Subject: Left forearm and hand for below-elbow amputees

Hello,

We are a small laboratory that fits arm prostheses. Many of our patients cannot afford an imported powered hand. Please design a battery-powered left hand and forearm, controlled by the wearer's own muscle signals. We expect to fit 40 a year.

The first wearer is an adult. The stump's end is 56 mm across. 75 mm further back the forearm is an oval of 63 by 80 mm, and its girth varies from 225 to 240 mm through the day. With the palm down, the oval's long way leans 55 degrees from upright toward the thumb's side. The best muscle signal is at that place, underneath on the little finger's side. To match the other arm, it must measure 340 mm from stump end to middle fingertip, and 175 mm from wrist to fingertip, both within 5 mm.

The wearer wants to carry a 0.5 kg bag in the fingers, pick up small things of 150 g between thumb and index, and press switches with one finger while the others stay folded. A straight finger should push with 1.7 N. The fingers should shut within a second. The arm must survive a 15 N knock on any fingertip and a 100 N lean on the palm. Without the silicone skin that we add, it may weigh 520 g.

Days here reach 35 °C and are humid, and stumps sweat. We want two hours of actual gripping per charge, from a common 12 V adapter with a 5.5 x 2.1 mm plug. We load settings over a micro-USB lead. The wearer's skin must never have an electrical path to the charger or computer. No wires outside, please.

Parts and materials should stay under 450 US dollars an arm. We print our own parts, up to 200 mm in any direction, and can send small metal parts out. We have 1,000 dollars a year for tooling, and two people to assemble.

Regards,
The fitting laboratory

---

## What the loads come to

- **Bag:** 0.5 kg over four fingers is 1.23 N each. I let the thumb take as much.
- **Knock:** 15 N acts 87 mm from the middle finger's knuckle, which is 1.3 N m against its stop.
- **Lean:** 100 N acts 40 mm ahead of the wrist. It bends the forearm with 14 N m at 100 mm behind the wrist and 19 N m at 151 mm. The stump resists over a lever of only about 65 mm, so the cuff's rear presses on it with 100 × 215 / 65 ≈ 330 N.
- **Room:** 340 mm less the hand leaves about 165 mm between stump and wrist.

## Where five drives can go

| Choice | Taken | Other | Why the other loses |
|---|---|---|---|
| Drives | one per digit | one motor for four fingers | the index could not press while the rest stay folded |
| Their place | micro servos in the palm | standard servos, about 40 x 20 x 38, in the forearm | only one fits across a 45 mm bore; five in a row need 190 mm or more, and there are 165 |
| Type | serial-bus hobby servo | industrial gearmotor with encoder | at 90 dollars each, five would spend the whole price aim |
| Finger joints | cords | four-bar links | a second pin per joint in a finger 11 mm deep, and segments that cannot settle round an object |
| Plastic parts | printed | moulded | a single mould would take the year's tooling money |

Four servos stand side by side at 12.6 mm pitch, and the thumb's stands crosswise behind them. Each gives 0.147 N m rated and is limited to 0.178 N m for seconds. It reports position, current and temperature, so the hinges need no sensors.

## Pulling a finger shut with 16 mm of cord

A closing cord passes 4.2, 3 and 2 mm under the centres of a finger's three pins. A fist takes about 16 mm of it. On a pulley of 3.4 mm radius that is 270 of the servo's 300 degrees, and the cord pulls 147 / 3.4 = 43 N.

A coupling cord runs over one hinge and under the next, so the joints of a free finger close together. When a segment meets an object, those beyond it close on. A shock cord over the outer pins, set to 9.5 N, opens the digit.

Pressing with a straight finger, the outer joints rest back to back, so the knuckle decides. It has 43 N, less friction in the cord's bends (37 to 48 degrees, thumb 78, at a coefficient of 0.2), on a lever of 4.2 mm less 0.3 for the pin's friction:

| Digit | For 1.7 N at the tip, N m | For its share of the bag, N m | Rated, N m |
|---|---|---|---|
| Index | 0.146 | 0.058 | 0.142 |
| Middle | 0.156 | 0.059 | 0.148 |
| Ring | 0.141 | 0.056 | 0.147 |
| Little | 0.128 | 0.054 | 0.142 |
| Thumb | – | 0.064 | 0.128 |

A larger knuckle lever would push harder but take more cord, and the servo's travel is nearly used up.

## Hinges, stops and the pinch

Pins are stainless, 3 mm at the knuckles and 2.5 mm beyond. The knurl bites in the fork, and the tongue turns on the pin with 0.1 mm of play. The faces above each pin butt at rest and take the knock. Each digit sits on its own knuckle block, so its elastic and coupling cords can be strung on the bench.

The thumb hangs steeply under the palm and closes toward the index. Both tips have flat pads that meet face to face. The middle finger does not reach the thumb, so there is no three-finger pinch.

## Heat in a closed palm

A rated grip makes about 3.5 W. At an estimated 12 K/W to the air, holding it on a 35 °C day would bring the servos to 35 + 42 = 77 °C. PETG softens near there, so the servo bed and palm cover are ASA. Putty pads lead the heat to an aluminium plate in the cover. Except in a pinch, the controller must drop to 0.2 A after two seconds, which makes 1.9 W and 58 °C; gear and cord friction should hold the grip.

## Carrying a lean to the stump

The tube is 50 mm outside with a 2.4 mm wall. Its section modulus is about 4,080 mm³, so 14 N m gives 3.4 MPa. It is printed upright, with the layers across the pull. At the button's hole the stress is about 3 × 10,000 / 4,080 = 7.4 MPa, and what the layers bear there must be tested.

The housing is harder: its battery opening is underneath, on the side that a lean stretches. Two sills, 16 mm high, tie its end walls together along that opening, whose corners are rounded to 2 mm. It is printed on the top of its box, so the layers run along the arm.

The cuff is a cup for the stump's end and a loop further back. A split and a side window free part of the loop as a tongue, which a hook-and-loop band draws in as the girth changes.

## Signal, power and leads

Three stainless domes on a foam cushion sit in the loop's floor under the band. The amplifier is in a drained pod below the cup. An isolated supply and an optocoupler on the controller, over 8 mm of bare board, separate the wearer from USB, charger and pack.

The 7.4 V, 1000 mAh pack and its converter sit in the housing, with a rocker switch that cuts every drive. The converter gives 5 A at 6 V; five servos at their limit take 5 × 0.4 = 2 A. Servo leads pass through the hollow wrist, and no wire crosses a moving joint.

## Pieces, materials and what each process asks

| Pieces | Material | Process | What it asks of the shape |
|---|---|---|---|
| 14 digit segments, 5 knuckle blocks | PETG | printed, drilled; segments painted | pin holes finished by drill, the little finger's knuckle hole by flat-ended cutter |
| Palm shell, tube, housing, lid, cuff, sensor and rib covers | PETG | printed, painted; cuff also drilled | a flat end or face to print on; melted-in inserts for the frame's screws and most covers |
| Battery tray | PETG | printed | a flat face to print on |
| Servo bed, palm cover | ASA | printed; cover painted | fine layers for the bed's cord ways |
| 5 pulleys | aluminium 6061-T6 | turned, broached, drilled, tumbled | round, from 12 mm bar |
| Heat plate | aluminium 5052-H32 | laser-cut | flat |
| 3 electrodes | stainless steel 316 | turned, polished | round, from 12 mm bar |
| 6 pads and liners | foam | laser-cut, curved ones rolled hot | one thickness each |
| Strap | leather | laser-cut | flat |
| 3 boards | FR4 | etched, assembled | |

Servos, pins, screws, inserts, pack, switch, sockets, cords and band are bought.

## Building and opening it

1. Pin and string each digit on its block.
2. Screw the servos into the bed from below and fit the pulleys from above.
3. Slide the blocks into the palm, lead the closing cords through, screw the bed down, clamp the cords at the fingertips and close the palm.
4. Join tube, housing and cuff. Fit the electrodes and slide in the controller from the wrist.
5. Fit pack, tray and converter from below, and close the lid.
6. Plug in the servos at the tube's mouth, then fix the hand with three screws.
7. Glue in the liner and the cuff's pads, and wind on the band.

For service, those three screws free the hand. The controller then slides out, once the servos' plugs are off it and its two rear leads are unplugged, under the housing's lid and the sensor cover. The silicone seal round the sensor's lead must be renewed afterwards.

## Check against the brief

| Target | Verdict |
|---|---|
| 340 mm and 175 mm, within 5 | met: 340 and 174 |
| Stump and girth | stump's end met: 56 mm inside the liner; girth to be tested: the loop is 232 mm round inside, less its two pads, and must spring open for 240 |
| 520 g bare | missed: about 598 g estimated without wires, of which the cuff with its sensor is 138. The prints must lose 78 g and the wires' weight, where neither lean nor knock needs the plastic; if they cannot spare it all, would you accept the rest? |
| 0.5 kg in the fingers | met by calculation, if the four fingers share it evenly: 0.059 N m asked at the worst finger, 0.142 or more given, and about 0.086 once the current drops to 0.2 A |
| 1.7 N push | to be tested: at the rated 0.33 A the middle would give 1.6 N and the index just under 1.7, so for a push the controller must give more; 0.4 A gives the middle 1.6 × 0.4 / 0.33 = 1.9 N. But the index's tip would then curl: its cord closes it with 44 × 1.75 − 9.5 × 2.75 = 51 N mm, and the push straightens it with only 2.0 × 24 = 48. So each finger must be held to what 1.7 N takes, 0.34 A for the index: 37.5 × 1.75 − 9.5 × 2.75 = 39.5 against 1.7 × 24 = 40.8, so close that it must be tried |
| Press with one finger, others folded | to be tested: the drives are separate, but the controller's code, which must choose the grip, is not part of this design |
| 150 g pinch | to be tested: an estimated 3 N at friction 0.3 holds 180 g, but only 180 × 0.2 / 0.33 = 109 g once the current drops, unless friction helps. In a pinch the controller must keep index and thumb at 0.33 A, which brings the servos to about 65 °C |
| Shut within 1 s | met by calculation: 271 / 330 degrees a second = 0.8 s |
| 15 N knock | to be tested |
| 100 N lean | to be tested, and the band must be shut: with sharp corners at the lid's opening and sills of 8 mm, the housing's worst corner is estimated at 34 of 35 MPa, and a break would let the wearer fall. So the corners are rounded, with the lid eased to clear them, and the sills are twice as high, as tray and converter leave no room to widen them. What the corner bears now has to be worked out: it must be 17 MPa at most. So has the hold of the screws' inserts: the lower two are pulled with about 14,000 / (2 × 37) = 190 N each at the tube, and 19,000 / (2 × 40) = 240 N each at the cuff |
| 35 °C, sweat | to be tested; the skin will add to the heat |
| Two hours' gripping | to be tested: 7.4 Wh / 1.9 W = 3.9 h before losses, and 7.4 / 2.5 = 3.0 h in a pinch |
| Adapter, USB, no outside wires | no outside wires: met; adapter and USB to be tested: their openings are there, but the boards' circuits are not drawn |
| No path from skin to charger or computer | to be tested: isolated supply and optocoupler, once their circuit is drawn. The cuff's three screws lie bare under the stump, and their 6 mm holes break through the housing's 5.6 mm rear wall toward the pack: these must be closed |
| Muscle signals | place met: the electrodes sit 88 − 13 = 75 mm behind the stump's end, underneath on the little finger's side; control to be tested, once its code is written |
| 200 mm printers | met: the arm is split, and the cuff is about 115 mm long |
| 450 dollars, 1,000 for tooling | not costed; hobby servos, printing and no moulds serve it, but all parts and the pulleys' spline broach must be priced before release |
| 40 a year, two people | not shown: the hours for printing and assembly must be added up |

Other weak spots:

- The elastic's pull must be set by spring scale, and opening tried again under the skin.
- A wrapped grip on a heavy bottle is untried.
- With all servos at 0.65 A, half of their stall, the converter chip is estimated at 144 °C, of 150 at the very most, in 45 °C air. That is too hot so near a lithium pack, so the servos' own current limits are set to 0.4 A, a little over the 0.35 A that the middle finger's push takes. If the chip's heat falls in step with the current, it comes to 45 + 99 × 2 / 3.25 = 106 °C, where 125 is the most I want. This costs two fifths of the short-time grip. Whether the pack then stays under 60 °C must be tried.
- The drill's point leaves a knuckle pin 0.8 mm or more of full bore in the closed cheek, but only 0.3 mm in the little finger's. That one must be finished with a flat-ended cutter, which leaves 1.2 mm.
- The sensor board and rib cover are located by their screws alone.

The model that follows still lacks the lighter prints and the closed screw holes called for above, and its notes still give a push the peak current; the grams may stay over only if you accept them. It must not be released for a wearer until the housing's corner is shown to bear 17 MPa at most, the tube's layers and the inserts to hold, the skin to be isolated, and the pack to stay under 60 °C.

design.py (build123d, millimetres) builds the pieces and their assembly, and ends with product, the parts list, where each made piece names the folder of its shop programs. Its other words: bodies: what moves as one, the first standing still; joins: how the copies of a body hold; joints: a tree, each at 0 in the pose drawn; stops: copies that meet at the end of a range; couples: gears, screws, belts and cables; cables: drawn only; order: each copy with the way it comes from, and how far; show: about six seconds of the product at work; stands: false if it is held, hung or bolted down; mounted: what a wall, door or bench holds; carries: the load of its use; yearly: how many are made in a year; spec: the ratings, loads, sizes and flows of such a product; drives: what moves each axis; tools: tool points with their payload. Part 1 of 3:

FILE: design.py
"""Myoelectric left hand and forearm, bare (without its silicone skin): five cord-driven digits on a printed frame."""

import functools
import math

from build123d import *


# Arm coordinates: origin at the wrist's centre, x to the fingertips, z out of the back of the hand, the thumb at -y.
AXIS_Z = 94
WALL = 2.4
SEAM = 0.2  # gap round covers
SLIP = 0.3  # play across pockets and spigots
LEAD_IN = 0.5
LAND = 1  # flat on an edge that would run out sharp

# Screws: thread, head diameter, head height
TAP_D, TAP_PILOT, TAP_CLEAR, TAP_SINK = 2.2, 1.9, 2.6, 5
PAN_HEADS = {2: (4, 1.6), 2.2: (4.2, 1.8), 2.5: (5, 2.1), 3: (5.6, 2.4)}
SUNK_HEAD = 6.7
INSERT_L, INSERT_HOLE = 4, 6
LID_SCREW, LID_CLEAR, LID_SINK, LID_GRIP, LID_POST = 2.5, 2.9, 5.4, 4, 7.5
FRAME_SCREW, FRAME_CLEAR = 3, 3.4

# Digits. A segment's origin is its hinge axis, x along it, z out of its back.
BACK, BELLY = 5, 6
NOTCH = 48  # half of the V under each hinge
HINGE = {
    # pin; radius of the barrel round it; height of the closing cord
    "knuckle": (3, 3.4, -4.2, 45),
    "middle joint": (2.5, 2.9, -3, 35),
    "end joint": (2.5, 2.9, -2, 25),
}
HINGE_GAP, PIN_PLAY, PIN_SKIN, LIP_R = 0.3, 0.1, 1, 2
PAINT_GAP = 0.1  # for the paint on two backs that butt
CORD_D, ELASTIC_D = 0.8, 2.5
TUNNEL_W, TUNNEL_TOP, ELASTIC_WAY, ELASTIC_Z, LINE_WAY = 3.2, 3.9, 2.7, 2.5, 1.6  # the way through a digit; the holes for its elastic and for a coupling cord
ELASTIC_Y, COUPLING_Y = -0.2, (-0.6, 0.6)  # they lie side by side
BELLY_R, EDGE_EASE = 3.5, 0.5
FINGER_END, THUMB_END = ((5, 1.5), (5, -2), 2), ((8.5, -1), (3, -3), 1.5)  # the facets over and under a tip's end, each by its length and its height at the end; their blend
KNOT_W, WEB_T, TIP_KNOT, BASE_KNOT = 6, 2.5, (7.3, 12.3), (-14.5, -9.5)  # pockets for the elastic's knots, from the hinge next to them
GUIDE_L, GUIDE_R, GUIDE_GAP, WEB_HOLE_Z = 4, 3, 1.1, -0.3  # the roof that leads the first coupling cord down, and the second one's hole in the web
LINK_KNOT, LINK_SEAT = (11.5, -0.5), (3.4, 1.6)  # the first coupling cord's knot in the link: place; diameter, depth
CLAMP_X, CLAMP_Z, CLAMP_PILOT = 15, -3.2, 7  # the screw that the cords are hitched round and clamped by
BLOCK_W, BLOCK_L, BLOCK_SCREW, BLOCK_CLAMP = 11, 16, (-11.5, -3.1), (1.7, 0.8)  # knuckle block; its screw's x, y; its clamp screw's y, z
CORD_WAY, BEND_R, MOUTH_TURN = 2.2, 6, 35  # the closing cord's way through block and bed: its bore, the radius of its bends, the flare of its mouth
KNUCKLE_Z = 8
DIGITS = {
    # knuckle; its yaw, pitch, roll; width; width of its tongues; lengths of the segments; their flexion at rest, where their backs butt
    "index": ((80.5, -33.5, KNUCKLE_Z), (-20, 0, 0), 14, 8, (32, 30, 24), (0, 0, 0)),
    "middle": ((84.5, -10, KNUCKLE_Z), (-5.5, -2, 0), 15, 8, (33, 30, 29), (0, 2, 0)),
    "ring": ((87, 8.5, KNUCKLE_Z), (1.5, -4, 0), 14, 8, (31, 29, 23), (0, 7, 0)),
    "little": ((85, 30.5, KNUCKLE_Z), (9, -8, 0), 12, 7, (29, 24, 22), (0, 14, 13)),
    "thumb": ((38, -48.5, -26), (-70, 70, 90), 14, 7, (37, 35), (0, 8)),
}
FINGERS = ("index", "middle", "ring", "little")
DRAWN = {"index": 7}
SPLAY = {"index": -4, "ring": 3.5}  # these two stand askew to their knuckle's axis: they fan out when straight, and close side by side
DRUM_R, LITTLE_DRUM_R = 3, 1.9  # on which a knuckle winds its coupling cord
LITTLE_BLOCKS = ("little", "thumb")  # these two curl less: the one rests curved, the other must keep its pad toward the index
PIN_L, SHORT_PIN_L = 13, 11
PINCH = {"index": 46.5, "thumb": 34}  # the knuckles' angles at which these two lie pad on pad
PADS = {"index": (19.5, 45, -22), "thumb": (31.5, 51, 23)}  # their flat pads: where each leaves the belly's middle line, its slope and its skew
KNUCKLE_LIMIT, THUMB_LIMIT = 85, 60  # the controller's, from the palm's plane and from rest
NOTCH_SHUT = 95  # where the faces of two segments meet

# Palm
WRIST_X = 2
PALM = [
    # x, far side, top, crease on the back, near side, its top, its foot, where the underside begins, bottom, blend of the far corners
    (WRIST_X, 22.5, 22, -15, -24.5, 10, -10, -12, -23, 17),
    (12, 24, 21.5, -24, -43.5, 11.5, -6, -28, -23, 13),
    (26, 26.5, 21, -31, -43.5, 13.5, -10, -35, -23, 11),
    (42, 29.5, 20, -36, -43.5, 15.5, -9, -34, -23, 11),
    (55, 32.5, 19.5, -37.5, -43.5, 16.5, -4, -30.5, -23, 11),
    (67, 35, 19, -37.5, -43.5, 16.5, -4, -33, -13, 10),
    (77, 37.5, 18.5, -37, -43, 16.5, -2, -36, -6, 7),
    (88, 38, 18.5, -36, -42, 16.5, 0, -36, -4, 6),
]
MOUND = [
    # z, rear, front, outer side, inner side
    (-28, 27, 37, -50, -43),
    (-24, 21, 43, -55, -37),
    (-17, 17, 49, -56.5, -32),
    (-8, 12, 52, -53.5, -28),
    (2, 8.5, 52, -49, -26),
    (11, 11, 48, -42.8, -26),
]
MOUND_BLEND = 4  # into the palm's flank
RIM_CENTRE, RIM_R, RIM_W, RIM_TOP, LIP_W = (-115, 10), 199, 17, 17.3, 2.8
SLOT_AT, SLOT_L, SLOT_W, SLOT_TURN, SLOT_DEPTH = (25, -36.5, 15.5), 10, 2.5, -60, 5
STUD_OFF, STUD_D, STUD_H = 2, 3, 2  # the round stud that stands in the slot
PALM_WALL, ROOM_END, ROOM_TOP = 2.1, 63, 13.8
COVER_Z, COVER_Y, COVER_X = -7, -34.4, (4.6, 67.4)
COVER_SCREWS = {(11, -25): (-1, -1), (10.5, 18): (-1, 1), (63.5, -15.5): (1, 0), (63.5, 13.5): (1, 0)}  # place: the way to its wall
SPIGOT_D, SPIGOT_BORE, SPIGOT_FLAT, SPIGOT_L = 41, 35, -8, 13
WRIST_SCREW_X, WRIST_SCREWS = -6, (230, 270, 310)  # angles about the arm from +y
CLAMP_WAY = 8  # width of the room behind a knuckle block

# Servos, of the 23 x 12 micro size. Origin on the shaft, at the face of the lugs that bears on the bed; the shaft points to +z. Servos, pulleys and bed
SERVO_L, SERVO_W, SERVO_BASE, SERVO_TOP, SPLINE_TOP = 23, 12, 21, 6.5, 10
SHAFT_OFF, LUG_SPAN, LUG_PITCH, LUG_T, SERVO_TRAVEL = 5.5, 32, 28, 2.5, 300
SPLINE_TEETH, SPLINE_D, SPLINE_ROOT, SPLINE_LEAD, SPLINE_PLAY = 25, 4.9, 4.4, 0.5, 0.05  # the 25T micro servo spline, whose end is plain for SPLINE_LEAD
PULLEY_R, FLANGE_D, PULLEY_Z, RIM_BREAK = 3.4, 11, (7, 11.5), 0.2  # to the cord's middle: a fist takes nine tenths of the servo's travel
GROOVE_Z, GROOVE_W = 9.3, 1.85  # for two turns side by side
HORN_SCREW, HORN_CLEAR, HORN_THREAD = 2, 2.2, 6
TIE_R, TIE_D, WRAP = 3.9, 1.2, 180  # the hole that the cord is knotted through, and its wrap with the hand open
GUARD_GAP = 0.3  # round a pulley's flanges: less than half of the cord
BED_Z, BED_T, BED_H, BANK_X, BANK_Y, SERVO_PITCH = 1.8, 6, 11.6, 36.5, -23.2, 12.6
SERVOS = {name: (BANK_X, BANK_Y + k * SERVO_PITCH, 180 * (k % 2)) for k, name in enumerate(FINGERS)} | {"thumb": (14, -4.5, 90)}  # middle of the case, its turn
BED_REAR, BED_FRONT, BED_SIDES, BED_TAB = 15, 59.4, (-33.8, 20.8, 22.8, 27.5), (6, -20.8, 12.5)  # near side; far side at the rear, the servos and the front; the tab over the thumb's servo
BED_SCREWS, BED_POST, BED_PILOT = {(17.6, -30.5): (-1, -1), (18, 17.8): (-1, 1), (56.5, -15.5): (1, 0), (56.5, 13.5): (1, 0)}, 6, 8
NOSE_X, THUMB_NOSE = 55, (23, -31.5)  # where the cords turn down to their blocks
PLATE = [(6, -12), (23, -27), (44, -27), (54, -23), (54, 22), (22, 19), (6, 10)]  # the corners of the heat plate, which lies in the palm's cover
PLATE_T, PLATE_R, HEAT_PAD = 1, 2, (20, 10, 1)  # a putty pad of 1.5, as pressed between a servo's foot and the plate
PLATE_Z = BED_Z - SERVO_BASE - HEAT_PAD[2] - PLATE_T
WINDS = {"index": -1, "middle": 1, "ring": -1, "little": 1, "thumb": 1}  # the sense about +z in which a pulley takes cord in

# Forearm tube
TUBE_END, TUBE_D, COLLAR_D, COLLAR_X, NOSE_D = -100, 50, 52.5, -38, 46
BEAD_L, BEAD_H = 5, 1.2  # the blend into the housing
WRAP_X, WRAP_W, WRAP_H = -19, 10, 0.6  # the ridge round the collar
TUBE_WALL, TUBE_PILOT, FLANGE_T, GUSSET = WALL, 1, 4, 3
TUBE_SCREWS = [(side * y, z) for y, z in ((13, 10), (11.5, -12)) for side in (-1, 1)]  # y, z
TUBE_CLEAR = 3.6  # ISO 273 coarse for M3: the pilot centres the tube, and the screws only clamp it
LEAD_WAY_Z, LEAD_WAY_D = -1, 16  # passes the five-pole plug
BOARD_T, CARD_PLAY = 1.6, 0.2
MAIN_L, MAIN_W, MAIN_Z = 82, 35, -10.2  # controller board
USB_X, USB_OPENING = -19, (11.5, 9)  # on the far side; passes a USB micro-B plug's overmould, 10.6 x 8.5
LAMP_AT, BUTTON_AT, PEEP_D = (-44, 0), (-60, 6), 3.2  # on the controller's underside

# Housing
HOUSING_END = -151
BARREL = [(-95, 25.1), (TUBE_END, 26.5), (-106, 28), (-120, 30), (HOUSING_END, 32.2), (-156, 32.5)]  # x, radius; it runs on past both ends, where it is cut off
BOX_FOOT, BOX_TOP, BOX_R = (2, -125.5, 50.6, 54), (36, -121, 40, 49), 5.5  # z, middle, length, width
BOX_BLEND = 4  # from the box into the barrel
KEEL_Z, KEEL_W = -28, 26
BULKHEAD, FRONT_BEAM, REAR_BEAM = 5.6, (15.5, -16.6), (17, -23)  # the end walls; half width and foot of their parts inside the lid
LID_Z, LID_X = -12, (HOUSING_END + 2, TUBE_END - WALL)
LID_LEAD = 2  # the lead-in at the lid's ends, and the radius of the opening's corners, which it clears
LID_SCREWS = {(x, y * side): (end, side) for x, y, end in ((-107.6, 20, 1), (-144.8, 21.5, -1)) for side in (-1, 1)}
ROCKER_X, JACK_X = -123, -137.5
PACK, PACK_X, PACK_Z, PACK_PLAY, PACK_PAD = (26, 42, 20.5), -126, 7, 0.5, (23, 31, 8)  # two 102540 cells and their protection board
TRAY_T, TRAY_SCREWS, TRAY_BOSS = 2, {(PACK_X + way * 16.5, 0): (way, 0) for way in (1, -1)}, 4.6
POWER_L, POWER_W, POWER_HOLES = 28, 43, [(0, -17.5), (0, 17.5)]
SILL_Y, SILL_H = POWER_W / 2 + PACK_PLAY, 16  # the sills along the lid's opening, between which tray and converter pass
CUFF_SCREWS, CUFF_PILOT, CUFF_GRIP = [(0, 18), (-14, -8), (14, -8)], (16, 1.6), 5  # y, z; diameter, length; the floor under their heads

# Cuff. Cup and loop share one axis, the stump's; their lengths are measured back along it from the housing.
CUFF_TILT, CUFF_TWIST = 4, 55  # the axis falls toward the elbow; the loop's long way is turned toward the thumb's side, as a forearm's is with the palm down
CUP_END, CUP_D, CUP_BORE, CUP_FLOOR, CUP_CORNER = 38, 68, 62, 10, 4
LOOP_START, LOOP_END, LOOP_R, LOOP_FLAT = 72, 110, 36, 17  # two half rounds with flats between them: 232 round inside, for a forearm of 225 to 240; each wearer's is made to measure
LOOP_WALL, SWELL, FLARE = 4.5, 5, 1.2  # the outside widens SWELL ahead of the bore, which thickens the wall round the window; the flare of the rear edge
WINDOW = [(LOOP_START, 44, 1), (52, 58, 14), (44, 90, 12), (58, 122, 12), (59, 150, 7), (LOOP_START, 150, 7)]  # its corners: length, angle about the axis, blend
SPLIT_TURN, SPLIT_GAP = -48, 8  # the split in the loop's top, under the strap
STRAP_AT, STRAP_TURN, STRAP_L, STRAP_W, STRAP_T = (-47, 1), 9, 96, 27, 3
BAND_AT, BAND_W, BAND_T = 88, 25, 1  # the cinch band goes right round the loop, and laps itself over the upper half
LINER_T, LINER_L, LINER_GAP, END_PAD_D, END_PAD_HOLE = 3, 24, 4, 52, 7.5
PAD_L, PAD_ARC, PAD_OFF = 28, 40, 29  # the two pads beside the split: length, and in degrees their arc and how far their middles lie from it
POD_X, POD_W, POD_Z, POD_R, POD_WALL = (-184, HOUSING_END - SEAM), 44, (-45.5, -37.5), 4, 2
SENSOR_Z, SENSOR_X, SENSOR_L, SENSOR_W = POD_Z[1] - 0.8, -169, 24, 27
SENSOR_SCREWS = [(SENSOR_X - 8.5, -10), (SENSOR_X + 8.5, -10)]
POD_SCREWS, POD_DRAIN = [(SENSOR_X, -17.4), (SENSOR_X, 17.4)], (-156, 0)
# From the pod up through the cup's floor, so that it meets the housing well inside their joint, and on through the housing's wall
SENSOR_WAY, SENSOR_SLOT = [(x, 7, z) for x, z in ((-155.3, -39), (-155.3, -27), (-149.5, -15), (-143, -15))], (7, 4.4)
SEAT_SINK = 1.5  # the electrodes' seat lies level in the loop's floor, under the band and across from the split
ELECTRODES = {(-8, 6): 0, (8, 6): 0, (0, -6): 90}  # the pair along the muscle, and the reference; place on the seat: the turn of its tag
DOME_D, DOME_H, DOME_EDGE, STEM_D, STEM_L, STEM_THREAD = 10, 2.5, 0.8, 5, 6.6, 5.5
CUSHION, CUSHION_SQUEEZE = (27, 24, 4), 1  # closed-cell foam: the electrodes' spring and seal
WASHER, TAG = (3.1, 6.2, 0.8), (7, 0.5, 7, 2)  # DIN 127 B, for M3; a solder tag's diameter, thickness, and its tail's reach and width
RIB_X, RIB_Y, RIB_Z, RIB_COVER_T = (-20, 22), (-14, 14), -9.6, 2  # the rib under the seat, which stiffens it and holds the tags
WELL_X, WELL_Y, WELL_W, DRAIN_AT, DRAIN_D = (-13, 19), (0.5, 11.5), 9, (16, 3), 2
RIB_SCREWS = [(-15.5, -7), (15.5, -7)]  # their heads keep the band in its place
DUCT, DUCT_D, DUCT_WALL = ((17, 6, -5.8), (-179, 16.5, -34.6)), 4, 2  # from the well (seat) to the pod (arm); the leads are fed up it, and then soldered

# JST XH connectors: board, middle of the pins on it, turn, poles.
CONNECTORS = {
    **{name: ("controller", -36.5 + 7.2 * k, y, 90, 3) for y, row in ((10, ("thumb", "index")), (-2.5, ("ring", "middle", "little"))) for k, name in enumerate(row)},
    "signal": ("controller", 36.5, 6, 90, 3),
    "supply": ("controller", 4, 11, 0, 5),
    "output": ("converter", 9, -13, 90, 5),
    "pack": ("converter", -9, 15, 90, 3),
    "switch": ("converter", 9, 16, 90, 2),
}
XH_PITCH, XH_POST, XH_Y, XH_WALL, XH_FLOOR, XH_H, XH_MATED = 2.5, 0.64, (-3.4, 2.35), 0.8, 2, 7, 9.8
CONTACT_GRIP = 0.04
# The charger's lead ends in a JST ZH plug, so that it and the switch's lead, the lid's other one, each fit their own socket only.
CHARGE_AT, CHARGE_TURN = (-9, -16), 90  # on the converter board
ZH_PITCH, ZH_POST, ZH_HOLE, ZH_L, ZH_Y, ZH_WALL, ZH_FLOOR, ZH_H, ZH_MATED = 1.5, 0.5, 0.73, 4.5, (-2.2, 1.3), 0.5, 1.5, 4.5, 5.6
# JST SH, side entry, on the sensor board. The electrodes' plug has a fourth, empty pole, so that it is too wide for the socket that carries the supply.
SH_SOCKETS = {"sensor": (6, -7, 0, 3), "electrodes": (-2.5, -7.5, 180, 4)}  # place, turn, poles
SH_PITCH, SH_DEPTH, SH_SOCKET, SH_PLUG = 1, 3, (4.25, 2, 2.9), (5, 0.8, 2)  # length, width beyond its poles, height

LOW = (Align.CENTER, Align.CENTER, Align.MIN)
HIGH = (Align.CENTER, Align.CENTER, Align.MAX)
FLIP = Rot(180, 0, 0)


# ---------------------------------------------------------------- shapes that several pieces use


def rod(a, b, d):
    """A cylinder from point a to point b."""
    way = Vector(b) - Vector(a)
    return Solid.make_cylinder(d / 2, way.length, Plane(a, z_dir=way))


def posts(places, z0, z1, d):
    """Upright cylinders between two heights."""
    return [rod((x, y, z0), (x, y, z1), d) for x, y in places]


def ears(places, z0, z1, d):
    """Upright posts that run on into the wall or corner beside them."""
    reach = 16
    with BuildPart() as ear:
        with BuildSketch(Plane.XY.offset(z0)):
            for (x, y), (u, v) in places.items():
                with Locations((x + u * reach / 2, y + v * reach / 2)):
                    RectangleRounded(d + abs(u) * reach, d + abs(v) * reach, d / 2 - 0.1)
        extrude(amount=z1 - z0)
    return ear.solids()


def prism(solid, plane, length):
    """A solid's section in this plane, drawn out along the plane's normal."""
    return [Solid.extrude(face, plane.z_dir * length) for face in solid.intersect(Face.make_rect(400, 400, plane)).faces()]


def slab(x, y, z):
    """A box between these limits."""
    return Solid.make_box(x[1] - x[0], y[1] - y[0], z[1] - z[0], Plane((x[0], y[0], z[0])))


def round_arm(x, r, angle):
    """A point at this radius and angle about the arm's axis."""
    return (x, r * math.cos(math.radians(angle)), r * math.sin(math.radians(angle)))


def countersink(at, way, depth, sunk=3):
    """The room for an M3 countersunk screw whose head lies at this point, so far under the surface."""
    plane = Plane(at, z_dir=way)
    cone = Solid.make_cone(SUNK_HEAD / 2 + 0.1, FRAME_CLEAR / 2, (SUNK_HEAD + 0.2 - FRAME_CLEAR) / 2, plane)
    return [cone, Solid.make_cylinder(FRAME_CLEAR / 2, depth, plane), Solid.make_cylinder(SUNK_HEAD / 2 + 0.1, sunk, plane.reverse())]


def even(rows, count):
    """Rows at even steps, on curves that pass through the given ones and never overshoot them."""
    steps = [math.hypot(b[0] - a[0], max(abs(v - u) for u, v in zip(a[1:], b[1:]))) for a, b in zip(rows, rows[1:])]
    rates = [[(v - u) / h for u, v in zip(a, b)] for a, b, h in zip(rows, rows[1:], steps)]
    slopes = [rates[0], *([2 * p * q / (p + q) if p * q > 0 else 0 for p, q in zip(a, b)] for a, b in zip(rates, rates[1:])), rates[-1]]
    out = []
    for i in range(count):
        s, k = i * sum(steps) / (count - 1), 0
        while k < len(steps) - 1 and s > steps[k]:
            s, k = s - steps[k], k + 1
        t, h = s / steps[k], steps[k]
        ends = zip(rows[k], rows[k + 1], slopes[k], slopes[k + 1])
        out.append([(1 + 2 * t) * (1 - t) ** 2 * a + t * (1 - t) ** 2 * h * p + t * t * (3 - 2 * t) * b + t * t * (t - 1) * h * q for a, b, p, q in ends])
    return out


def rounded(plane, corners):
    """A polygon of corners (u, v, setback), each blended from that far along its sides."""
    points = [Vector(u, v) for u, v, _ in corners]
    blends = []
    for k, p in enumerate(points):
        back, ahead = (side * min(corners[k][2] / side.length, 0.47) for side in (points[k - 1] - p, points[(k + 1) % len(points)] - p))
        blends.append((p + back, p, p + ahead))
    edges = []
    for k, blend in enumerate(blends):
        edges += [Edge.make_bezier(*blend), Edge.make_line(blend[2], blends[(k + 1) % len(blends)][0])]
    return plane * Wire(edges)


# ---------------------------------------------------------------- digits

# Each digit has a closing cord under all its pins, on a lever that is shorter at each hinge, and an elastic over its outer pins. A coupling cord runs
# over each hinge and under the next, so that a hinge which bends takes the next one with it. A segment that meets an object stops, its coupling cord
# goes slack, and those beyond it close on.

RUN = BELLY * math.tan(math.radians(NOTCH))  # how far a notch's face runs along the belly
KINDS = {name: list(HINGE) if name in FINGERS else ["knuckle", "end joint"] for name in DIGITS}
LIP_PATH = LIP_R + CORD_D / 2  # the radius of a cord's middle round a lip


def across(x, r, y0, y1):
    """A cylinder on the hinge axis at x."""
    return rod((x, y0, 0), (x, y1, 0), 2 * r)


def pin_side(name):
    """The side that a digit's pins go in from."""
    return -1 if name == "thumb" else 1


def lip(kind, turn=None, r=LIP_R):
    """A point x, z on the rounded lip ahead of a hinge, so far round from its crest; without a turn, its centre. The lip behind is its mirror image."""
    level, used = HINGE[kind][2], math.radians(HINGE[kind][3])
    z = level - LIP_PATH
    x = -(z + LIP_R * math.cos(used)) * math.tan(math.radians(NOTCH)) + LIP_R * math.sin(used)
    return (x, z) if turn is None else (x - r * math.sin(math.radians(turn)), z + r * math.cos(math.radians(turn)))


def lever(kind, flexion):
    """From a pin to the cords that cross its notch."""
    (x, z), half = lip(kind), math.radians(flexion / 2)
    return x * math.sin(half) - z * math.cos(half) - LIP_PATH


def taken_in(kind, flexion):
    """How much shorter a cord is across a notch than with the hinge straight."""
    (x, z), half = lip(kind), math.radians(flexion / 2)
    return 2 * (x - x * math.cos(half) - z * math.sin(half) - LIP_PATH * half)


def drum(name, k):
    """The radius on which a coupling cord passes over a hinge: the knuckle's drum, or the bare pin."""
    return (HINGE[KINDS[name][k]][0] + CORD_D) / 2 if k else LITTLE_DRUM_R if name in LITTLE_BLOCKS else DRUM_R


def curl(name, turn):
    """The flexion of each hinge of a free digit whose knuckle has turned so far from rest."""
    rest, flexions = DIGITS[name][5], [turn]
    for k, kind in enumerate(KINDS[name][1:]):
        flexion = rest[k + 1]
        wanted = taken_in(kind, flexion) + drum(name, k) * math.radians(flexions[k] - rest[k])
        for _ in range(6):
            flexion += math.degrees((wanted - taken_in(kind, flexion)) / lever(kind, flexion))
        flexions.append(flexion)
    return flexions


def lip_line(kind, x, way):
    """A lip's outline from its crest down through the belly, beside the hinge at x: ahead of it (way 1) or behind (-1)."""
    used = HINGE[kind][3] + 10
    points = [(x + way * u, z) for u, z in (lip(kind, turn) for turn in (0, used / 2, used))]
    return points + [(points[-1][0], -BELLY - 1)]


def tunnel(name, k):
    """Its floor runs from lip to lip. In a base a block hangs from its roof, with the pocket and the web for the elastic's knot; in a tip, a web alone."""
    kinds, length = KINDS[name], DIGITS[name][4][k]
    near = lip_line(kinds[k], 0, 1)
    far = lip_line(kinds[k + 1], length, -1) if k + 1 < len(kinds) else None
    with BuildPart() as way:
        with BuildSketch(Plane.XZ):
            with BuildLine():
                ThreePointArc(*near[:3])
                root = [*near[2:], (-BELLY, -BELLY - 1), (-BELLY, TUNNEL_TOP)]
                if far:
                    Polyline(*root, (length + BELLY, TUNNEL_TOP), (length + BELLY, -BELLY - 1), far[3], far[2])
                    ThreePointArc(*far[:3])
                    Line(far[0], near[0])
                else:
                    web, under = TIP_KNOT[0] - WEB_T, HINGE[kinds[k]][2] + GUIDE_GAP
                    Polyline(*root, (web, TUNNEL_TOP), (web, under), (TIP_KNOT[1], under), (TIP_KNOT[1], near[0][1]), near[0])
            make_face()
            if k == 0:
                with BuildSketch(mode=Mode.SUBTRACT) as guide:
                    x0, x1, under = length + BASE_KNOT[0] - GUIDE_L, length + BASE_KNOT[1] + WEB_T, HINGE[kinds[1]][2] + GUIDE_GAP
                    Polygon((x0, under), (x1, under), (x1, BACK), (x0, BACK), align=None)
                    fillet(guide.vertices().group_by(Axis.Y)[0].sort_by(Axis.X)[0], GUIDE_R)
        extrude(amount=TUNNEL_W / 2, both=True)
    return way.part


def knot_pocket(x0, x1, way):
    """Open at the belly, with the elastic's hole through the web ahead of it (way 1) or behind (-1)."""
    face = x1 if way > 0 else x0
    hole = rod((face, ELASTIC_Y, ELASTIC_Z), (face + way * WEB_T, ELASTIC_Y, ELASTIC_Z), ELASTIC_WAY)
    return [slab((x0, x1), (-KNOT_W / 2, KNOT_W / 2), (-BELLY - 1, TUNNEL_TOP)), hole]


def tongue(x, kind, tongue_w):
    """The barrel that turns on a pin. Gives what is added, and what is then cut."""
    pin, r = HINGE[kind][:2]
    barrel = across(x, r, -tongue_w / 2, tongue_w / 2)
    recesses = [across(x, r + HINGE_GAP, side * tongue_w / 2, side * 2 * tongue_w) for side in (-1, 1)]
    return barrel.chamfer(HINGE_GAP, None, barrel.edges().filter_by(GeomType.CIRCLE)), [*recesses, across(x, (pin + PIN_PLAY) / 2, -tongue_w, tongue_w)]


def root_skew(name, k):
    """The turn from a segment's own axes to those of its first hinge."""
    return Rot(0, 0, 0 if k else -SPLAY.get(name, 0))


def pad_place(name):
    """A pinching pad, in its tip's coordinates; it looks along -z."""
    x, slope, skew = PADS[name]
    return Pos(x, 0, -BELLY) * Rot(0, -slope, 0) * Rot(skew, 0, 0)


def make_segment(name, k):
    _, _, width, tongue_w, lengths, rest = DIGITS[name]
    length, is_tip, skew = lengths[k], k == len(lengths) - 1, root_skew(name, k)
    pin, barrel_r = HINGE[KINDS[name][k]][:2]
    with BuildPart() as segment:
        # Two side views, one for each end; the fork's barrel belongs to the root's. The faces above the pins are the stops.
        with BuildSketch(Plane(skew * Plane.XZ.location)) as root:
            Polygon((0, 0), (0, BACK), (2 * length, BACK), (2 * length, -BELLY), (RUN, -BELLY), align=None)
            fillet(root.vertices().group_by(Axis.Y)[0].sort_by(Axis.X)[0], 2 * BELLY_R)
            if k:
                chamfer(root.vertices().group_by(Axis.Y)[-1].sort_by(Axis.X)[0], EDGE_EASE)
            Circle(barrel_r)
        extrude(amount=width, both=True)
        with BuildSketch(Plane.XZ) as side:
            if is_tip:
                nail, slope, blend = THUMB_END if name == "thumb" else FINGER_END
                end = [(length - nail[0], BACK), (length, nail[1]), (length, slope[1]), (length - slope[0], -BELLY)]
            else:
                butt = length - PAINT_GAP
                end = [(butt + BACK * math.tan(math.radians(rest[k + 1])), BACK), (butt, 0), (length - RUN, -BELLY)]
            Polygon((-length, BACK), *end, (-length, -BELLY), align=None)
            fillet(side.vertices().group_by(Axis.Y)[0].sort_by(Axis.X)[-1], 2 * BELLY_R)
            if is_tip:
                fillet(side.vertices().group_by(Axis.X)[-1], blend)
            chamfer(side.vertices().group_by(Axis.Y)[-1].sort_by(Axis.X)[-1], EDGE_EASE)
        extrude(amount=width, both=True, mode=Mode.INTERSECT)
        with BuildSketch(Plane.YZ) as section:
            with Locations((0, (BACK - BELLY) / 2)):
                Rectangle(width, BACK + BELLY)
            fillet(section.vertices().group_by(Axis.Y)[0], BELLY_R)
            chamfer(section.vertices().group_by(Axis.Y)[-1], EDGE_EASE)
        extrude(amount=2 * length, both=True, mode=Mode.INTERSECT)
        if is_tip:
            with BuildSketch() as plan:
                Rectangle(2 * length, width)
                fillet(plan.vertices().group_by(Axis.X)[-1], width / 2 - 1)
            extrude(amount=BELLY + 1, both=True, mode=Mode.INTERSECT)
            if name in PADS:
                split(bisect_by=Plane(pad_place(name)))
            add(knot_pocket(*TIP_KNOT, -1), mode=Mode.SUBTRACT)
            with BuildSketch(Plane.XY.offset(CLAMP_Z)):
                SlotCenterPoint((CLAMP_X - 2, 0), (CLAMP_X, 0), KNOT_W)
            extrude(amount=-BELLY, mode=Mode.SUBTRACT)
            add(posts([(CLAMP_X, 0)], CLAMP_Z, CLAMP_Z + CLAMP_PILOT, TAP_PILOT), mode=Mode.SUBTRACT)
        else:
            barrel, cuts = tongue(length, KINDS[name][k + 1], tongue_w)
            add(barrel)
            add(cuts, mode=Mode.SUBTRACT)
        # The cords' anchors: the base holds the elastic and the second coupling cord, the link the first
        if k == 0:
            x0, x1 = (length + x for x in BASE_KNOT)
            add(knot_pocket(x0, x1, 1), mode=Mode.SUBTRACT)
            if name in FINGERS:
                add(rod((x1, COUPLING_Y[1], WEB_HOLE_Z), (x1 + WEB_T, COUPLING_Y[1], WEB_HOLE_Z), LINE_WAY), mode=Mode.SUBTRACT)
        elif not is_tip:
            add(posts([LINK_KNOT], -BELLY, 0, LINE_WAY) + posts([LINK_KNOT], -BELLY - 1, LINK_SEAT[1] - BELLY, LINK_SEAT[0]), mode=Mode.SUBTRACT)
        # The fork: the pin goes in through one cheek, where its knurl bites, and seats on the floor of its hole in the other.
        gap = tongue_w / 2 + HINGE_GAP
        fork = [across(0, barrel_r + HINGE_GAP, -gap, gap), across(0, pin / 2, pin_side(name) * (PIN_SKIN - width / 2), pin_side(name) * width)]
        add([skew * cut for cut in fork], mode=Mode.SUBTRACT)
        add(tunnel(name, k), mode=Mode.SUBTRACT)
    return segment.part


CORD_Z = HINGE["knuckle"][2]


def make_knuckle_block(name="index"):
    """Its front face above the pin is the knuckle's stop. The coupling cord runs in a groove of the barrel, and is drawn taut and clamped by a screw in the rear face."""
    floor, flare = drum(name, 0) - CORD_D / 2, math.radians(MOUTH_TURN)
    with BuildPart() as knuckle:
        with BuildSketch(Plane.XZ):
            Polygon((-BLOCK_L, -BELLY), (-RUN, -BELLY), (0, 0), (0, BACK), (-BLOCK_L, BACK), align=None)
        extrude(amount=BLOCK_W / 2, both=True)
        chamfer(knuckle.faces().sort_by(Axis.X)[0].edges(), LEAD_IN)
        barrel, cuts = tongue(0, "knuckle", DIGITS[name][3])
        add(barrel)
        add(cuts + posts([BLOCK_SCREW], -BELLY, BACK, TAP_PILOT), mode=Mode.SUBTRACT)
        add(rod((-BLOCK_L, *BLOCK_CLAMP), (CLAMP_PILOT - BLOCK_L, *BLOCK_CLAMP), TAP_PILOT), mode=Mode.SUBTRACT)
        # The coupling cord's way, and its groove, which runs round the whole barrel and out into the notch
        with BuildSketch(Plane.XZ.offset(-COUPLING_Y[0])):
            Polygon((-BLOCK_L, floor), (0, floor), (0, 0), (-RUN, -BELLY), (BACK, -BELLY), (BACK, BACK), (0, BACK), (0, floor + LINE_WAY), (-BLOCK_L, floor + LINE_WAY), align=None)
            Circle(floor, mode=Mode.SUBTRACT)
        extrude(amount=LINE_WAY / 2, both=True, mode=Mode.SUBTRACT)
        # The closing cord's way, with a lip at the front and a flared mouth at the rear: a side view, cut to a top view
        front, top, half = lip_line("knuckle", 0, -1), CORD_Z + CORD_WAY - CORD_D / 2, CORD_WAY / 2
        throat, rise = BEND_R * math.sin(flare) - BLOCK_L, BEND_R * (1 - math.cos(flare))
        with BuildPart(mode=Mode.SUBTRACT):
            with BuildSketch(Plane.XZ):
                with BuildLine():
                    ThreePointArc(*front[:3])
                    Polyline(*front[2:], (-2.5, -BELLY - 1), (-2.5, top), (throat, top))
                    TangentArc((throat, top), (-BLOCK_L, top + rise), tangent=(-1, 0))
                    Polyline((-BLOCK_L, top + rise), (-BLOCK_L, front[0][1]), front[0])
                make_face()
            extrude(amount=BLOCK_W, both=True)
            with BuildSketch():
                with BuildLine():
                    Polyline((0, 0), (0, half), (throat, half))
                    TangentArc((throat, half), (-BLOCK_L, half + rise), tangent=(-1, 0))
                    Line((-BLOCK_L, half + rise), (-BLOCK_L, 0))
                    mirror(about=Plane.XZ)
                make_face()
            extrude(amount=-BLOCK_W, mode=Mode.INTERSECT)
    return knuckle.part


def knuckle_place(name):
    at, (yaw, pitch, roll) = DIGITS[name][:2]
    return Pos(*at) * Rot(0, 0, yaw) * Rot(0, pitch, 0) * Rot(roll, 0, 0)


def segment_places(name, turn=None):
    """As drawn, or with the knuckle turned so far from rest."""
    place, places = knuckle_place(name), []
    for k, (length, flexion) in enumerate(zip(DIGITS[name][4], curl(name, DRAWN.get(name, 0) if turn is None else turn))):
        places.append(place * Rot(0, flexion, 0) * root_skew(name, k).inverse())
        place = places[-1] * Pos(length, 0, 0)
    return places


def hinge_places(name):
    return [place * root_skew(name, k) for k, place in enumerate(segment_places(name))]


# ---------------------------------------------------------------- palm

BLOCK_GRIP = 2  # the wall that a knuckle block's screw bears on
SWING_GAP = 0.5


def palm_loft(wall=0.0):
    """The back of the hand with its crease and sloping facet; with wall, the room inside."""
    rows = even(PALM, 20)
    sections = []
    for k, (x, far, top, crease, near, near_top, foot, under, bottom, blend) in enumerate(rows[:-3] if wall else rows):
        a, b = rows[max(k - 1, 0)], rows[min(k + 1, len(rows) - 1)]
        inset = [wall * math.hypot(1, (v - u) / (b[0] - a[0])) for u, v in zip(a, b)]
        far, top, crease, near, bottom = far - wall, top - wall, crease + 0.3 * wall, near + inset[4], bottom + inset[8]
        near_top, foot, under = near_top - 0.6 * wall, foot + 0.5 * inset[8], under + 0.5 * inset[4]
        chine = math.hypot(under - near, foot - bottom)
        corners = [(far, bottom, blend - wall), (far, top - 1, blend - wall), (0.3 * far + 0.7 * crease, top + 0.3, 7), (crease, top - 0.8, 1.2)]
        corners += [(near, near_top, 2.6 - wall / 2), (near, foot, 0.35 * chine), (under, bottom, 0.35 * chine)]
        sections.append(rounded(Plane.YZ.offset(x), corners))
    return Solid.make_loft(sections)


def thumb_mound():
    """Its nose is cut back for the thumb's swing."""
    sections = []
    for z, rear, front, outer, inner in even(MOUND, 10):
        r = 0.3 * min(front - rear, inner - outer)
        corners = [(rear, outer + 0.25 * r, 0.7 * r), (rear + 0.7 * (front - rear), outer, 0.5 * r), (front, outer + 1.2 * r, 0.6 * r), (front, inner, r), (rear, inner, r)]
        sections.append(rounded(Plane.XY.offset(z), corners))
    with BuildPart() as mound:
        add(Solid.make_loft(sections))
        with BuildSketch(Plane(knuckle_place("thumb") * Plane.XZ.location)):
            Polygon((-LAND, 20), (-LAND, -LAND), (-RUN - SWING_GAP, -BELLY), (-RUN - SWING_GAP, -30), (12, -30), (12, 20), align=None)
        extrude(amount=30, both=True, mode=Mode.SUBTRACT)
    return mound.part


@functools.cache
def palm_bodies():
    """The palm's outer body, and the room in it. The flank that carries the thumb is left full."""
    with BuildPart() as room:
        add(palm_loft(PALM_WALL))
        with BuildSketch(Plane.XZ.offset(SEAM - COVER_Y)):
            rear = COVER_X[0] - SEAM
            Polygon((rear, -40), (ROOM_END, -40), (ROOM_END, ROOM_TOP), (ROOM_END - 9, ROOM_TOP), (ROOM_END - 19, ROOM_TOP + 8), (rear, ROOM_TOP + 8), align=None)
        extrude(amount=-100, mode=Mode.INTERSECT)
    return palm_loft(), room.part


def knuckle_rim_cut():
    """Leaves the groove, the band and its lip along the knuckles, and the chamfer under them."""
    x, axis = RIM_CENTRE[0] + RIM_R, Axis((*RIM_CENTRE, 0), (0, 0, 1))
    groove, lip = (x - RIM_W, RIM_TOP - 1.1), (x - LIP_W, RIM_TOP - 1.5)
    with BuildPart() as cut:
        with BuildSketch(Plane.XZ.offset(-RIM_CENTRE[1]), mode=Mode.PRIVATE) as profile:
            with BuildLine():
                ThreePointArc((x - 30, 21.5), (x - 24, 18.4), groove)
                ThreePointArc(groove, (x - 10, RIM_TOP), lip)
                ThreePointArc(lip, (x - 0.9, RIM_TOP - 1), (x, 14.6))
                Polyline((x, 14.6), (x, 6), (x - 9.5, -5), (x - 9.5, -20), (x + 30, -20), (x + 30, 30), (x - 30, 30), (x - 30, 21.5))
            make_face()
        revolve(profile.sketch.rotate(axis, -25), axis, 40)
    return cut.part


def block_screw_place(name):
    """In its block's coordinates. A finger's goes in from the belly, the thumb's from the back."""
    return Pos(*BLOCK_SCREW, -BELLY - BLOCK_GRIP) * FLIP if name in FINGERS else Pos(*BLOCK_SCREW, BACK + BLOCK_GRIP)


def knuckle_cuts(name):
    """A digit's pocket, the hole for its screw, and the room behind for its cord and clamp screw; for a finger also its room to swing."""
    half = SLIP / 2
    with BuildPart() as cuts:
        add(slab((-BLOCK_L, 0), (-BLOCK_W / 2 - half, BLOCK_W / 2 + half), (-BELLY - half, BACK + half)))
        add(slab((-BLOCK_L - (10 if name in FINGERS else 3), 1 - BLOCK_L), (-CLAMP_WAY / 2, CLAMP_WAY / 2), (CORD_Z - CORD_D, BACK - 0.5)))
        if name in FINGERS:
            with BuildSketch(Plane.XZ):
                Polygon((-1.3, BACK + 0.6), (-1.3, -0.5), (-RUN - SWING_GAP, -BELLY), (-RUN - SWING_GAP, -30), (12, -30), (12, BACK + 0.6), align=None)
                Circle(HINGE["knuckle"][1] + 2 * HINGE_GAP)
            extrude(amount=DIGITS[name][2] / 2 + SWING_GAP + (SLIP if name in SPLAY else 0), both=True)
        else:
            add(across(0, HINGE["knuckle"][1] + 2 * HINGE_GAP, -DIGITS[name][2], DIGITS[name][2] / 2 + SWING_GAP))
        add([block_screw_place(name) * hole for hole in posts([(0, 0)], -BLOCK_GRIP, 0, TAP_CLEAR) + posts([(0, 0)], 0, 22, TAP_SINK)])
    return knuckle_place(name) * cuts.part


def make_palm():
    outer, room = palm_bodies()
    near, rear = COVER_Y - SEAM, COVER_X[0] - SEAM
    bosses = ears(BED_SCREWS, BED_Z + BED_T, 30, BED_POST) + ears(COVER_SCREWS, -30, 30, LID_POST)
    with BuildPart() as palm:
        add(outer)
        add(thumb_mound())
        fillet(palm.edges(Select.NEW), MOUND_BLEND)
        # The opening for the cover, with a land where it runs out on the flank
        lands = prism(palm.part, Plane((0, near - LAND, 0), z_dir=(0, 1, 0)), LAND) + prism(outer, Plane.YZ.offset(rear - LAND), LAND)
        add(slab((rear - LAND, COVER_X[1] + SEAM), (near - LAND, 60), (-40, COVER_Z)), mode=Mode.SUBTRACT)
        add(lands)
        add([room.cut(*bosses), knuckle_rim_cut()], mode=Mode.SUBTRACT)
        add(posts(BED_SCREWS, BED_Z + BED_T, BED_Z + BED_T + BED_PILOT, TAP_PILOT) + posts(COVER_SCREWS, COVER_Z, COVER_Z + INSERT_HOLE, LID_SCREW + 1), mode=Mode.SUBTRACT)
        # Wrist spigot
        with BuildSketch(Plane.XY) as spigot:
            Polygon((WRIST_X + 1, 0), (WRIST_X + 1, SPIGOT_D / 2), (WRIST_X - SPIGOT_L, SPIGOT_D / 2), (WRIST_X - SPIGOT_L, 0), align=None)
            chamfer(spigot.vertices().group_by(Axis.X)[0].sort_by(Axis.Y)[-1], 1)
        revolve(axis=Axis.X)
        add(rod((WRIST_X - SPIGOT_L, 0, 0), (rear, 0, 0), SPIGOT_BORE) & slab((-20, 20), (-20, 20), (SPIGOT_FLAT, 20)), mode=Mode.SUBTRACT)
        add([rod(round_arm(WRIST_SCREW_X, SPIGOT_D / 2, a), round_arm(WRIST_SCREW_X, SPIGOT_D / 2 - INSERT_HOLE, a), FRAME_SCREW + 1) for a in WRIST_SCREWS], mode=Mode.SUBTRACT)
        for name in DIGITS:
            add(knuckle_cuts(name), mode=Mode.SUBTRACT)
        # The thumb cord's way slants into the flank; a notch blunts the edge that it leaves
        nose, mouth = cord_corners("thumb")[1:3]
        edge = nose + (mouth - nose) * (near - (CORD_WAY + 1) / 2 - nose.Y) / (mouth.Y - nose.Y)
        add([rod(nose, mouth, CORD_WAY + 1), rod(edge, edge + (0, CORD_WAY, 0), CORD_WAY + 0.8)], mode=Mode.SUBTRACT)
        facet = Plane(SLOT_AT, x_dir=(1, 0, 0), z_dir=(0, -0.45, 1))
        with BuildSketch(facet):
            SlotOverall(SLOT_L, SLOT_W, rotation=SLOT_TURN)
        extrude(amount=SLOT_DEPTH, mode=Mode.SUBTRACT)
        with BuildPart(facet.location * Rot(0, 0, SLOT_TURN) * Pos(STUD_OFF, 0, -LAND)) as stud:
            Cylinder(STUD_D / 2, STUD_H + LAND, align=LOW)
            fillet(stud.edges().filter_by(GeomType.CIRCLE).sort_by(Axis.Z)[-1], STUD_D / 2 - 0.2)
    return palm.part


def plate_outline(play=0):
    with BuildSketch() as outline:
        Polygon(*PLATE, align=None)
        fillet(outline.vertices(), PLATE_R)
        if play:
            offset(amount=play)
    return outline.sketch


def make_heat_plate():
    """Takes the heat from the servos' feet, and spreads it over the cover."""
    with BuildPart() as plate:
        extrude(plate_outline(), amount=PLATE_T)
    return plate.part


def make_palm_cover():
    outer, room = palm_bodies()
    hollow = room.cut(*ears(COVER_SCREWS, -30, 0, LID_SINK + 2.6))
    lands = prism(hollow, Plane.XZ.offset(-COVER_Y - LAND), LAND) + prism(hollow, Plane((COVER_X[0] + LAND, 0, 0), z_dir=(-1, 0, 0)), LAND)
    with BuildPart() as cover:
        add(outer & slab(COVER_X, (COVER_Y, 60), (-40, COVER_Z)))
        add(hollow, mode=Mode.SUBTRACT)
        add(lands, mode=Mode.SUBTRACT)
        extrude(Pos(0, 0, PLATE_Z) * plate_outline(SLIP), amount=PLATE_T + HEAT_PAD[2], mode=Mode.SUBTRACT)
        add(posts(COVER_SCREWS, COVER_Z, -30, LID_CLEAR) + ears(COVER_SCREWS, -30, COVER_Z - LID_GRIP, LID_SINK), mode=Mode.SUBTRACT)
    return cover.part

# ---------------------------------------------------------------- drives

CORD_LEVEL = BED_Z + GROOVE_Z  # the plane of the pulleys' grooves, under the back of the hand
CORD_R = PULLEY_R + 0.05


def servo_place(name):
    x, y, turn = SERVOS[name]
    return Pos(x, y, BED_Z) * Rot(0, 0, turn) * Pos(-SHAFT_OFF, 0, 0)


def cord_mouth(name):
    """Where the closing cord turns into its knuckle block."""
    return (knuckle_place(name) * Pos(2 - BLOCK_L, 0, CORD_Z + CORD_WAY - 1.2 * CORD_D)).position


def cord_leaves(name):
    """The angle about a pulley at which its cord runs off."""
    x, y = THUMB_NOSE if name == "thumb" else tuple(cord_mouth(name))[:2]
    hub = servo_place(name).position
    return math.degrees(math.atan2(y - hub.Y, x - hub.X) + WINDS[name] * math.acos(CORD_R / math.hypot(x - hub.X, y - hub.Y)))


def on_pulley(name, wound):
    """A point of the cord, so many degrees along its wrap."""
    angle, hub = math.radians(cord_leaves(name) + WINDS[name] * wound), servo_place(name).position
    return Vector(hub.X + CORD_R * math.cos(angle), hub.Y + CORD_R * math.sin(angle), CORD_LEVEL)


def cord_corners(name):
    """The closing cord's straight runs: from its pulley to the bed's nose, down to the block's mouth, and on to the knuckle."""
    start, mouth = on_pulley(name, 0), cord_mouth(name)
    x, y = THUMB_NOSE if name == "thumb" else (NOSE_X, start.Y + (mouth.Y - start.Y) * (NOSE_X - start.X) / (mouth.X - start.X))
    return [start, Vector(x, y, CORD_LEVEL), mouth, (knuckle_place(name) * Pos(-lip("knuckle")[0], 0, CORD_Z)).position]


def pulley_place(name):
    return Pos(servo_place(name).position) * Rot(0, 0, cord_leaves(name) + WINDS[name] * WRAP + 90)


def lug_places(name):
    return [servo_place(name) * Pos(SHAFT_OFF + side * LUG_PITCH / 2, 0, -LUG_T) * FLIP for side in (-1, 1)]


def make_servo_case():
    with BuildPart() as case:
        with Locations((SHAFT_OFF, 0, -SERVO_BASE)):
            Box(SERVO_L, SERVO_W, SERVO_BASE + SERVO_TOP, align=LOW)
        fillet(case.edges().filter_by(Axis.Z), 0.8)
        with Locations((SHAFT_OFF, 0, 0)):
            Box(LUG_SPAN, SERVO_W - 0.4, LUG_T, align=HIGH)
            with GridLocations(LUG_PITCH, 0, 2, 1):
                Hole(TAP_D / 2 + 0.1)
        add(posts([(0, 0)], SERVO_TOP - 4, SERVO_TOP, SPLINE_D + 0.1), mode=Mode.SUBTRACT)
    return case.part


def spline_outline(play=0):
    """The corners of the spline's teeth."""
    return [tuple(round_arm(0, ((SPLINE_ROOT if k % 2 else SPLINE_D) + play) / 2, 180 * k / SPLINE_TEETH))[1:] for k in range(2 * SPLINE_TEETH)]


def make_servo_output():
    with BuildPart() as output:
        add(posts([(0, 0)], SERVO_TOP - 3.9, SERVO_TOP, SPLINE_D) + posts([(0, 0)], SERVO_TOP, SPLINE_TOP, SPLINE_ROOT - SPLINE_PLAY))
        with BuildSketch(Plane.XY.offset(SERVO_TOP)):
            Polygon(*spline_outline(), align=None)
        extrude(amount=SPLINE_TOP - SPLINE_LEAD - SPLINE_PLAY - SERVO_TOP)
        add(posts([(0, 0)], SPLINE_TOP - HORN_THREAD, SPLINE_TOP, HORN_SCREW), mode=Mode.SUBTRACT)
    return output.part


def make_pulley():
    """It takes the horn's place on the spline, and seats on the shaft's end. The cord goes up from the groove through the outer flange, and is knotted there."""
    floor, rim, bore, (foot, top) = PULLEY_R - CORD_D / 2, FLANGE_D / 2, (SPLINE_ROOT + SPLINE_PLAY) / 2, PULLEY_Z
    low, high = GROOVE_Z - GROOVE_W / 2, GROOVE_Z + GROOVE_W / 2
    with BuildPart() as pulley:
        with BuildSketch(Plane.XZ) as section:
            groove = [(rim, low), (floor, low), (floor, high), (rim, high)]
            seat = [(HORN_CLEAR / 2, top), (HORN_CLEAR / 2, SPLINE_TOP), (bore, SPLINE_TOP), (bore, foot + SLIP), (bore + SLIP, foot)]
            Polygon((rim, foot), *groove, (rim, top), *seat, align=None)
            rims = section.vertices().group_by(Axis.X)[-1].sort_by(Axis.Y)
            chamfer([rims[0], rims[-1]], RIM_BREAK)
        revolve()
        with BuildSketch(Plane.XY.offset(foot)):
            Polygon(*spline_outline(SPLINE_PLAY), align=None)
        extrude(amount=SPLINE_TOP - SPLINE_LEAD - foot, mode=Mode.SUBTRACT)
        with Locations((0, -TIE_R, top)):
            CounterSinkHole(TIE_D / 2, TIE_D / 2 + SLIP, top - GROOVE_Z, 90)
    return pulley.part


def cord_way(name):
    """The closed way from a pulley over the bed's nose. Its edge toward the pulley is blunted; the thumb's runs down the bed's side as a groove."""
    start, nose, mouth = cord_corners(name)[:3]
    along, down, hub = (nose - start).normalized(), (mouth - nose).normalized(), servo_place(name).position + (0, 0, GROOVE_Z)
    inner = CORD_R - CORD_WAY / 2
    edge = hub + (start - hub).normalized() * inner + along * math.sqrt((FLANGE_D / 2 + GUARD_GAP) ** 2 - inner ** 2)
    with BuildPart() as way:
        with BuildLine() as path:
            FilletPolyline(start, nose, mouth, radius=BEND_R)
        with BuildSketch(Plane(start, z_dir=along)):
            Circle(CORD_WAY / 2)
        sweep(path=path.line)
        with Locations(edge):
            Cylinder(LAND, CORD_WAY + SLIP)
        if name == "thumb":
            with Locations(Plane(nose, x_dir=down, z_dir=down.cross(down.cross(Vector(0, 1, 0))))):
                Box(BED_H, CORD_WAY + SLIP, CORD_WAY + LAND, align=(Align.MIN, Align.CENTER, Align.MIN))
    return way.part


def make_servo_bed():
    """The servos go in from below, the pulleys from above. Each pulley runs in a close bore, so that a slack cord cannot leave its groove."""
    lugs = [(p.position.X, p.position.Y) for name in DIGITS for p in lug_places(name)]
    hubs = [(servo_place(name).position.X, servo_place(name).position.Y) for name in DIGITS]
    (near, far_rear, far, far_front), (tab, tab_near, tab_far), deck = BED_SIDES, BED_TAB, BED_Z + SERVO_TOP + SLIP
    with BuildPart() as bed:
        with BuildSketch(Plane.XY.offset(BED_Z)):
            tabs = [(BED_REAR, tab_far), (tab + 2, tab_far), (tab, tab_far - 2), (tab, tab_near + 2), (tab + 2, tab_near), (BED_REAR, tab_near)]
            outline = Polygon((BED_REAR, near), (BED_FRONT, near), (BED_FRONT, far_front), (BANK_X - SERVO_L / 2, far), (BED_REAR, far_rear), *tabs, align=None)
            fillet(outline.vertices().group_by(Axis.X)[-1], LAND)
        extrude(amount=BED_H)
        with BuildSketch(Plane.XY.offset(BED_Z)):
            for x, y, turn in SERVOS.values():
                with Locations((x, y)):
                    Rectangle(SERVO_L + 0.5, SERVO_PITCH + 0.1, rotation=turn)
        extrude(amount=deck - BED_Z, mode=Mode.SUBTRACT)
        add(posts(hubs, deck, BED_Z + BED_H, FLANGE_D + 2 * GUARD_GAP) + posts(lugs, BED_Z, BED_Z + 6.2, TAP_PILOT), mode=Mode.SUBTRACT)
        add(ears(BED_SCREWS, BED_Z + BED_T, BED_Z + BED_H, BED_POST + 2 * SLIP) + posts(BED_SCREWS, BED_Z, BED_Z + BED_T, TAP_CLEAR), mode=Mode.SUBTRACT)
        add([cord_way(name) for name in DIGITS], mode=Mode.SUBTRACT)
    return bed.part


# ---------------------------------------------------------------- forearm

TUBE_REAR = TUBE_END - TUBE_PILOT
MAIN_X = WRIST_X - SPIGOT_L - SLIP - MAIN_L  # the controller's rear edge
USB_Z = MAIN_Z + BOARD_T + 1.3
WRIST_SEAT = COLLAR_D / 2 - 0.8  # radius at the wrist screws' heads


def lengthwise(places, x0, x1, d):
    """Cylinders along the arm, at these y and z."""
    return [rod((x0, y, z), (x1, y, z), d) for y, z in places]


def make_tube():
    rear, r, collar, socket = TUBE_REAR, TUBE_D / 2, COLLAR_D / 2, (SPIGOT_D + SLIP) / 2
    bore, floor, neck = r - TUBE_WALL, TUBE_REAR + FLANGE_T, WRIST_X - SPIGOT_L - 1
    with BuildPart() as tube:
        with BuildSketch(Plane.XY):
            with BuildLine():
                Polyline((rear, 0), (rear, r - LEAD_IN), (rear + LEAD_IN, r), (TUBE_END + SEAM, r), (TUBE_END + SEAM + BEAD_H, r + BEAD_H))
                TangentArc((TUBE_END + BEAD_L + BEAD_H, r), (TUBE_END + SEAM + BEAD_H, r + BEAD_H), tangent=(-1, 0))
                Line((TUBE_END + BEAD_L + BEAD_H, r), (COLLAR_X - 4, r))
                Spline((COLLAR_X - 4, r), (COLLAR_X + 4, collar), tangents=((1, 0), (1, 0)))
                Line((COLLAR_X + 4, collar), (WRAP_X - WRAP_W / 2, collar))
                Spline((WRAP_X - WRAP_W / 2, collar), (WRAP_X, collar + WRAP_H), (WRAP_X + WRAP_W / 2, collar), tangents=((1, 0), (1, 0)))
                Line((WRAP_X + WRAP_W / 2, collar), (WRIST_X - 5, collar))
                TangentArc((WRIST_X - 5, collar), (WRIST_X, NOSE_D / 2), tangent=(1, 0))
                Polyline((WRIST_X, NOSE_D / 2), (WRIST_X, socket + LEAD_IN), (WRIST_X - LEAD_IN, socket), (neck, socket), (neck - 4, bore + 1), (COLLAR_X + 4, bore + 1), (COLLAR_X - 4, bore))
                Polyline((COLLAR_X - 4, bore), (floor + GUSSET, bore), (floor, bore - GUSSET), (floor, 0), (rear, 0))
            make_face()
        revolve(axis=Axis.X)
        # Card guides for the controller: it slides in from the wrist, and the hand's spigot shuts it in. The far one ends short of the USB socket.
        ends = {-1: neck - 4, 1: USB_X - 7}
        rails = [slab((floor, end), sorted((side * (MAIN_W / 2 - 1.3), side * r)), (-r, MAIN_Z + BOARD_T + 2)) for side, end in ends.items()]
        add([rail & rod((rear, 0, 0), (0, 0, 0), TUBE_D - 2) for rail in rails])
        add(slab((MAIN_X - CARD_PLAY, neck), (-MAIN_W / 2 - CARD_PLAY, MAIN_W / 2 + CARD_PLAY), (MAIN_Z - CARD_PLAY, MAIN_Z + BOARD_T + CARD_PLAY)), mode=Mode.SUBTRACT)
        mouths = tube.edges().filter_by(Axis.Y).filter_by(lambda e: min(abs(e.center().X - x) for x in ends.values()) < 0.01 and abs(e.center().Z - MAIN_Z - BOARD_T / 2) < BOARD_T)
        chamfer(mouths, LEAD_IN)
        with BuildSketch(Plane.XZ.offset(2 - MAIN_W / 2)):
            with Locations((USB_X, USB_Z)):
                RectangleRounded(*USB_OPENING, 2)
        extrude(amount=-12, mode=Mode.SUBTRACT)
        add(posts([LAMP_AT, BUTTON_AT], MAIN_Z - 3, -30, PEEP_D), mode=Mode.SUBTRACT)
        add(lengthwise(TUBE_SCREWS, rear, floor, TUBE_CLEAR) + lengthwise([(0, LEAD_WAY_Z)], rear, floor, LEAD_WAY_D), mode=Mode.SUBTRACT)
        for angle in WRIST_SCREWS:
            add(countersink(round_arm(WRIST_SCREW_X, WRIST_SEAT, angle), round_arm(0, -1, angle), 7), mode=Mode.SUBTRACT)
    return tube.part


FRONT_WALL = TUBE_REAR - WALL  # where the lid ends
ROOM_X = (HOUSING_END + BULKHEAD, TUBE_REAR - BULKHEAD)
PAD_SEAT = PACK_Z + PACK[2] + 0.7 * PACK_PAD[2]  # the pack squeezes its foam by 30%
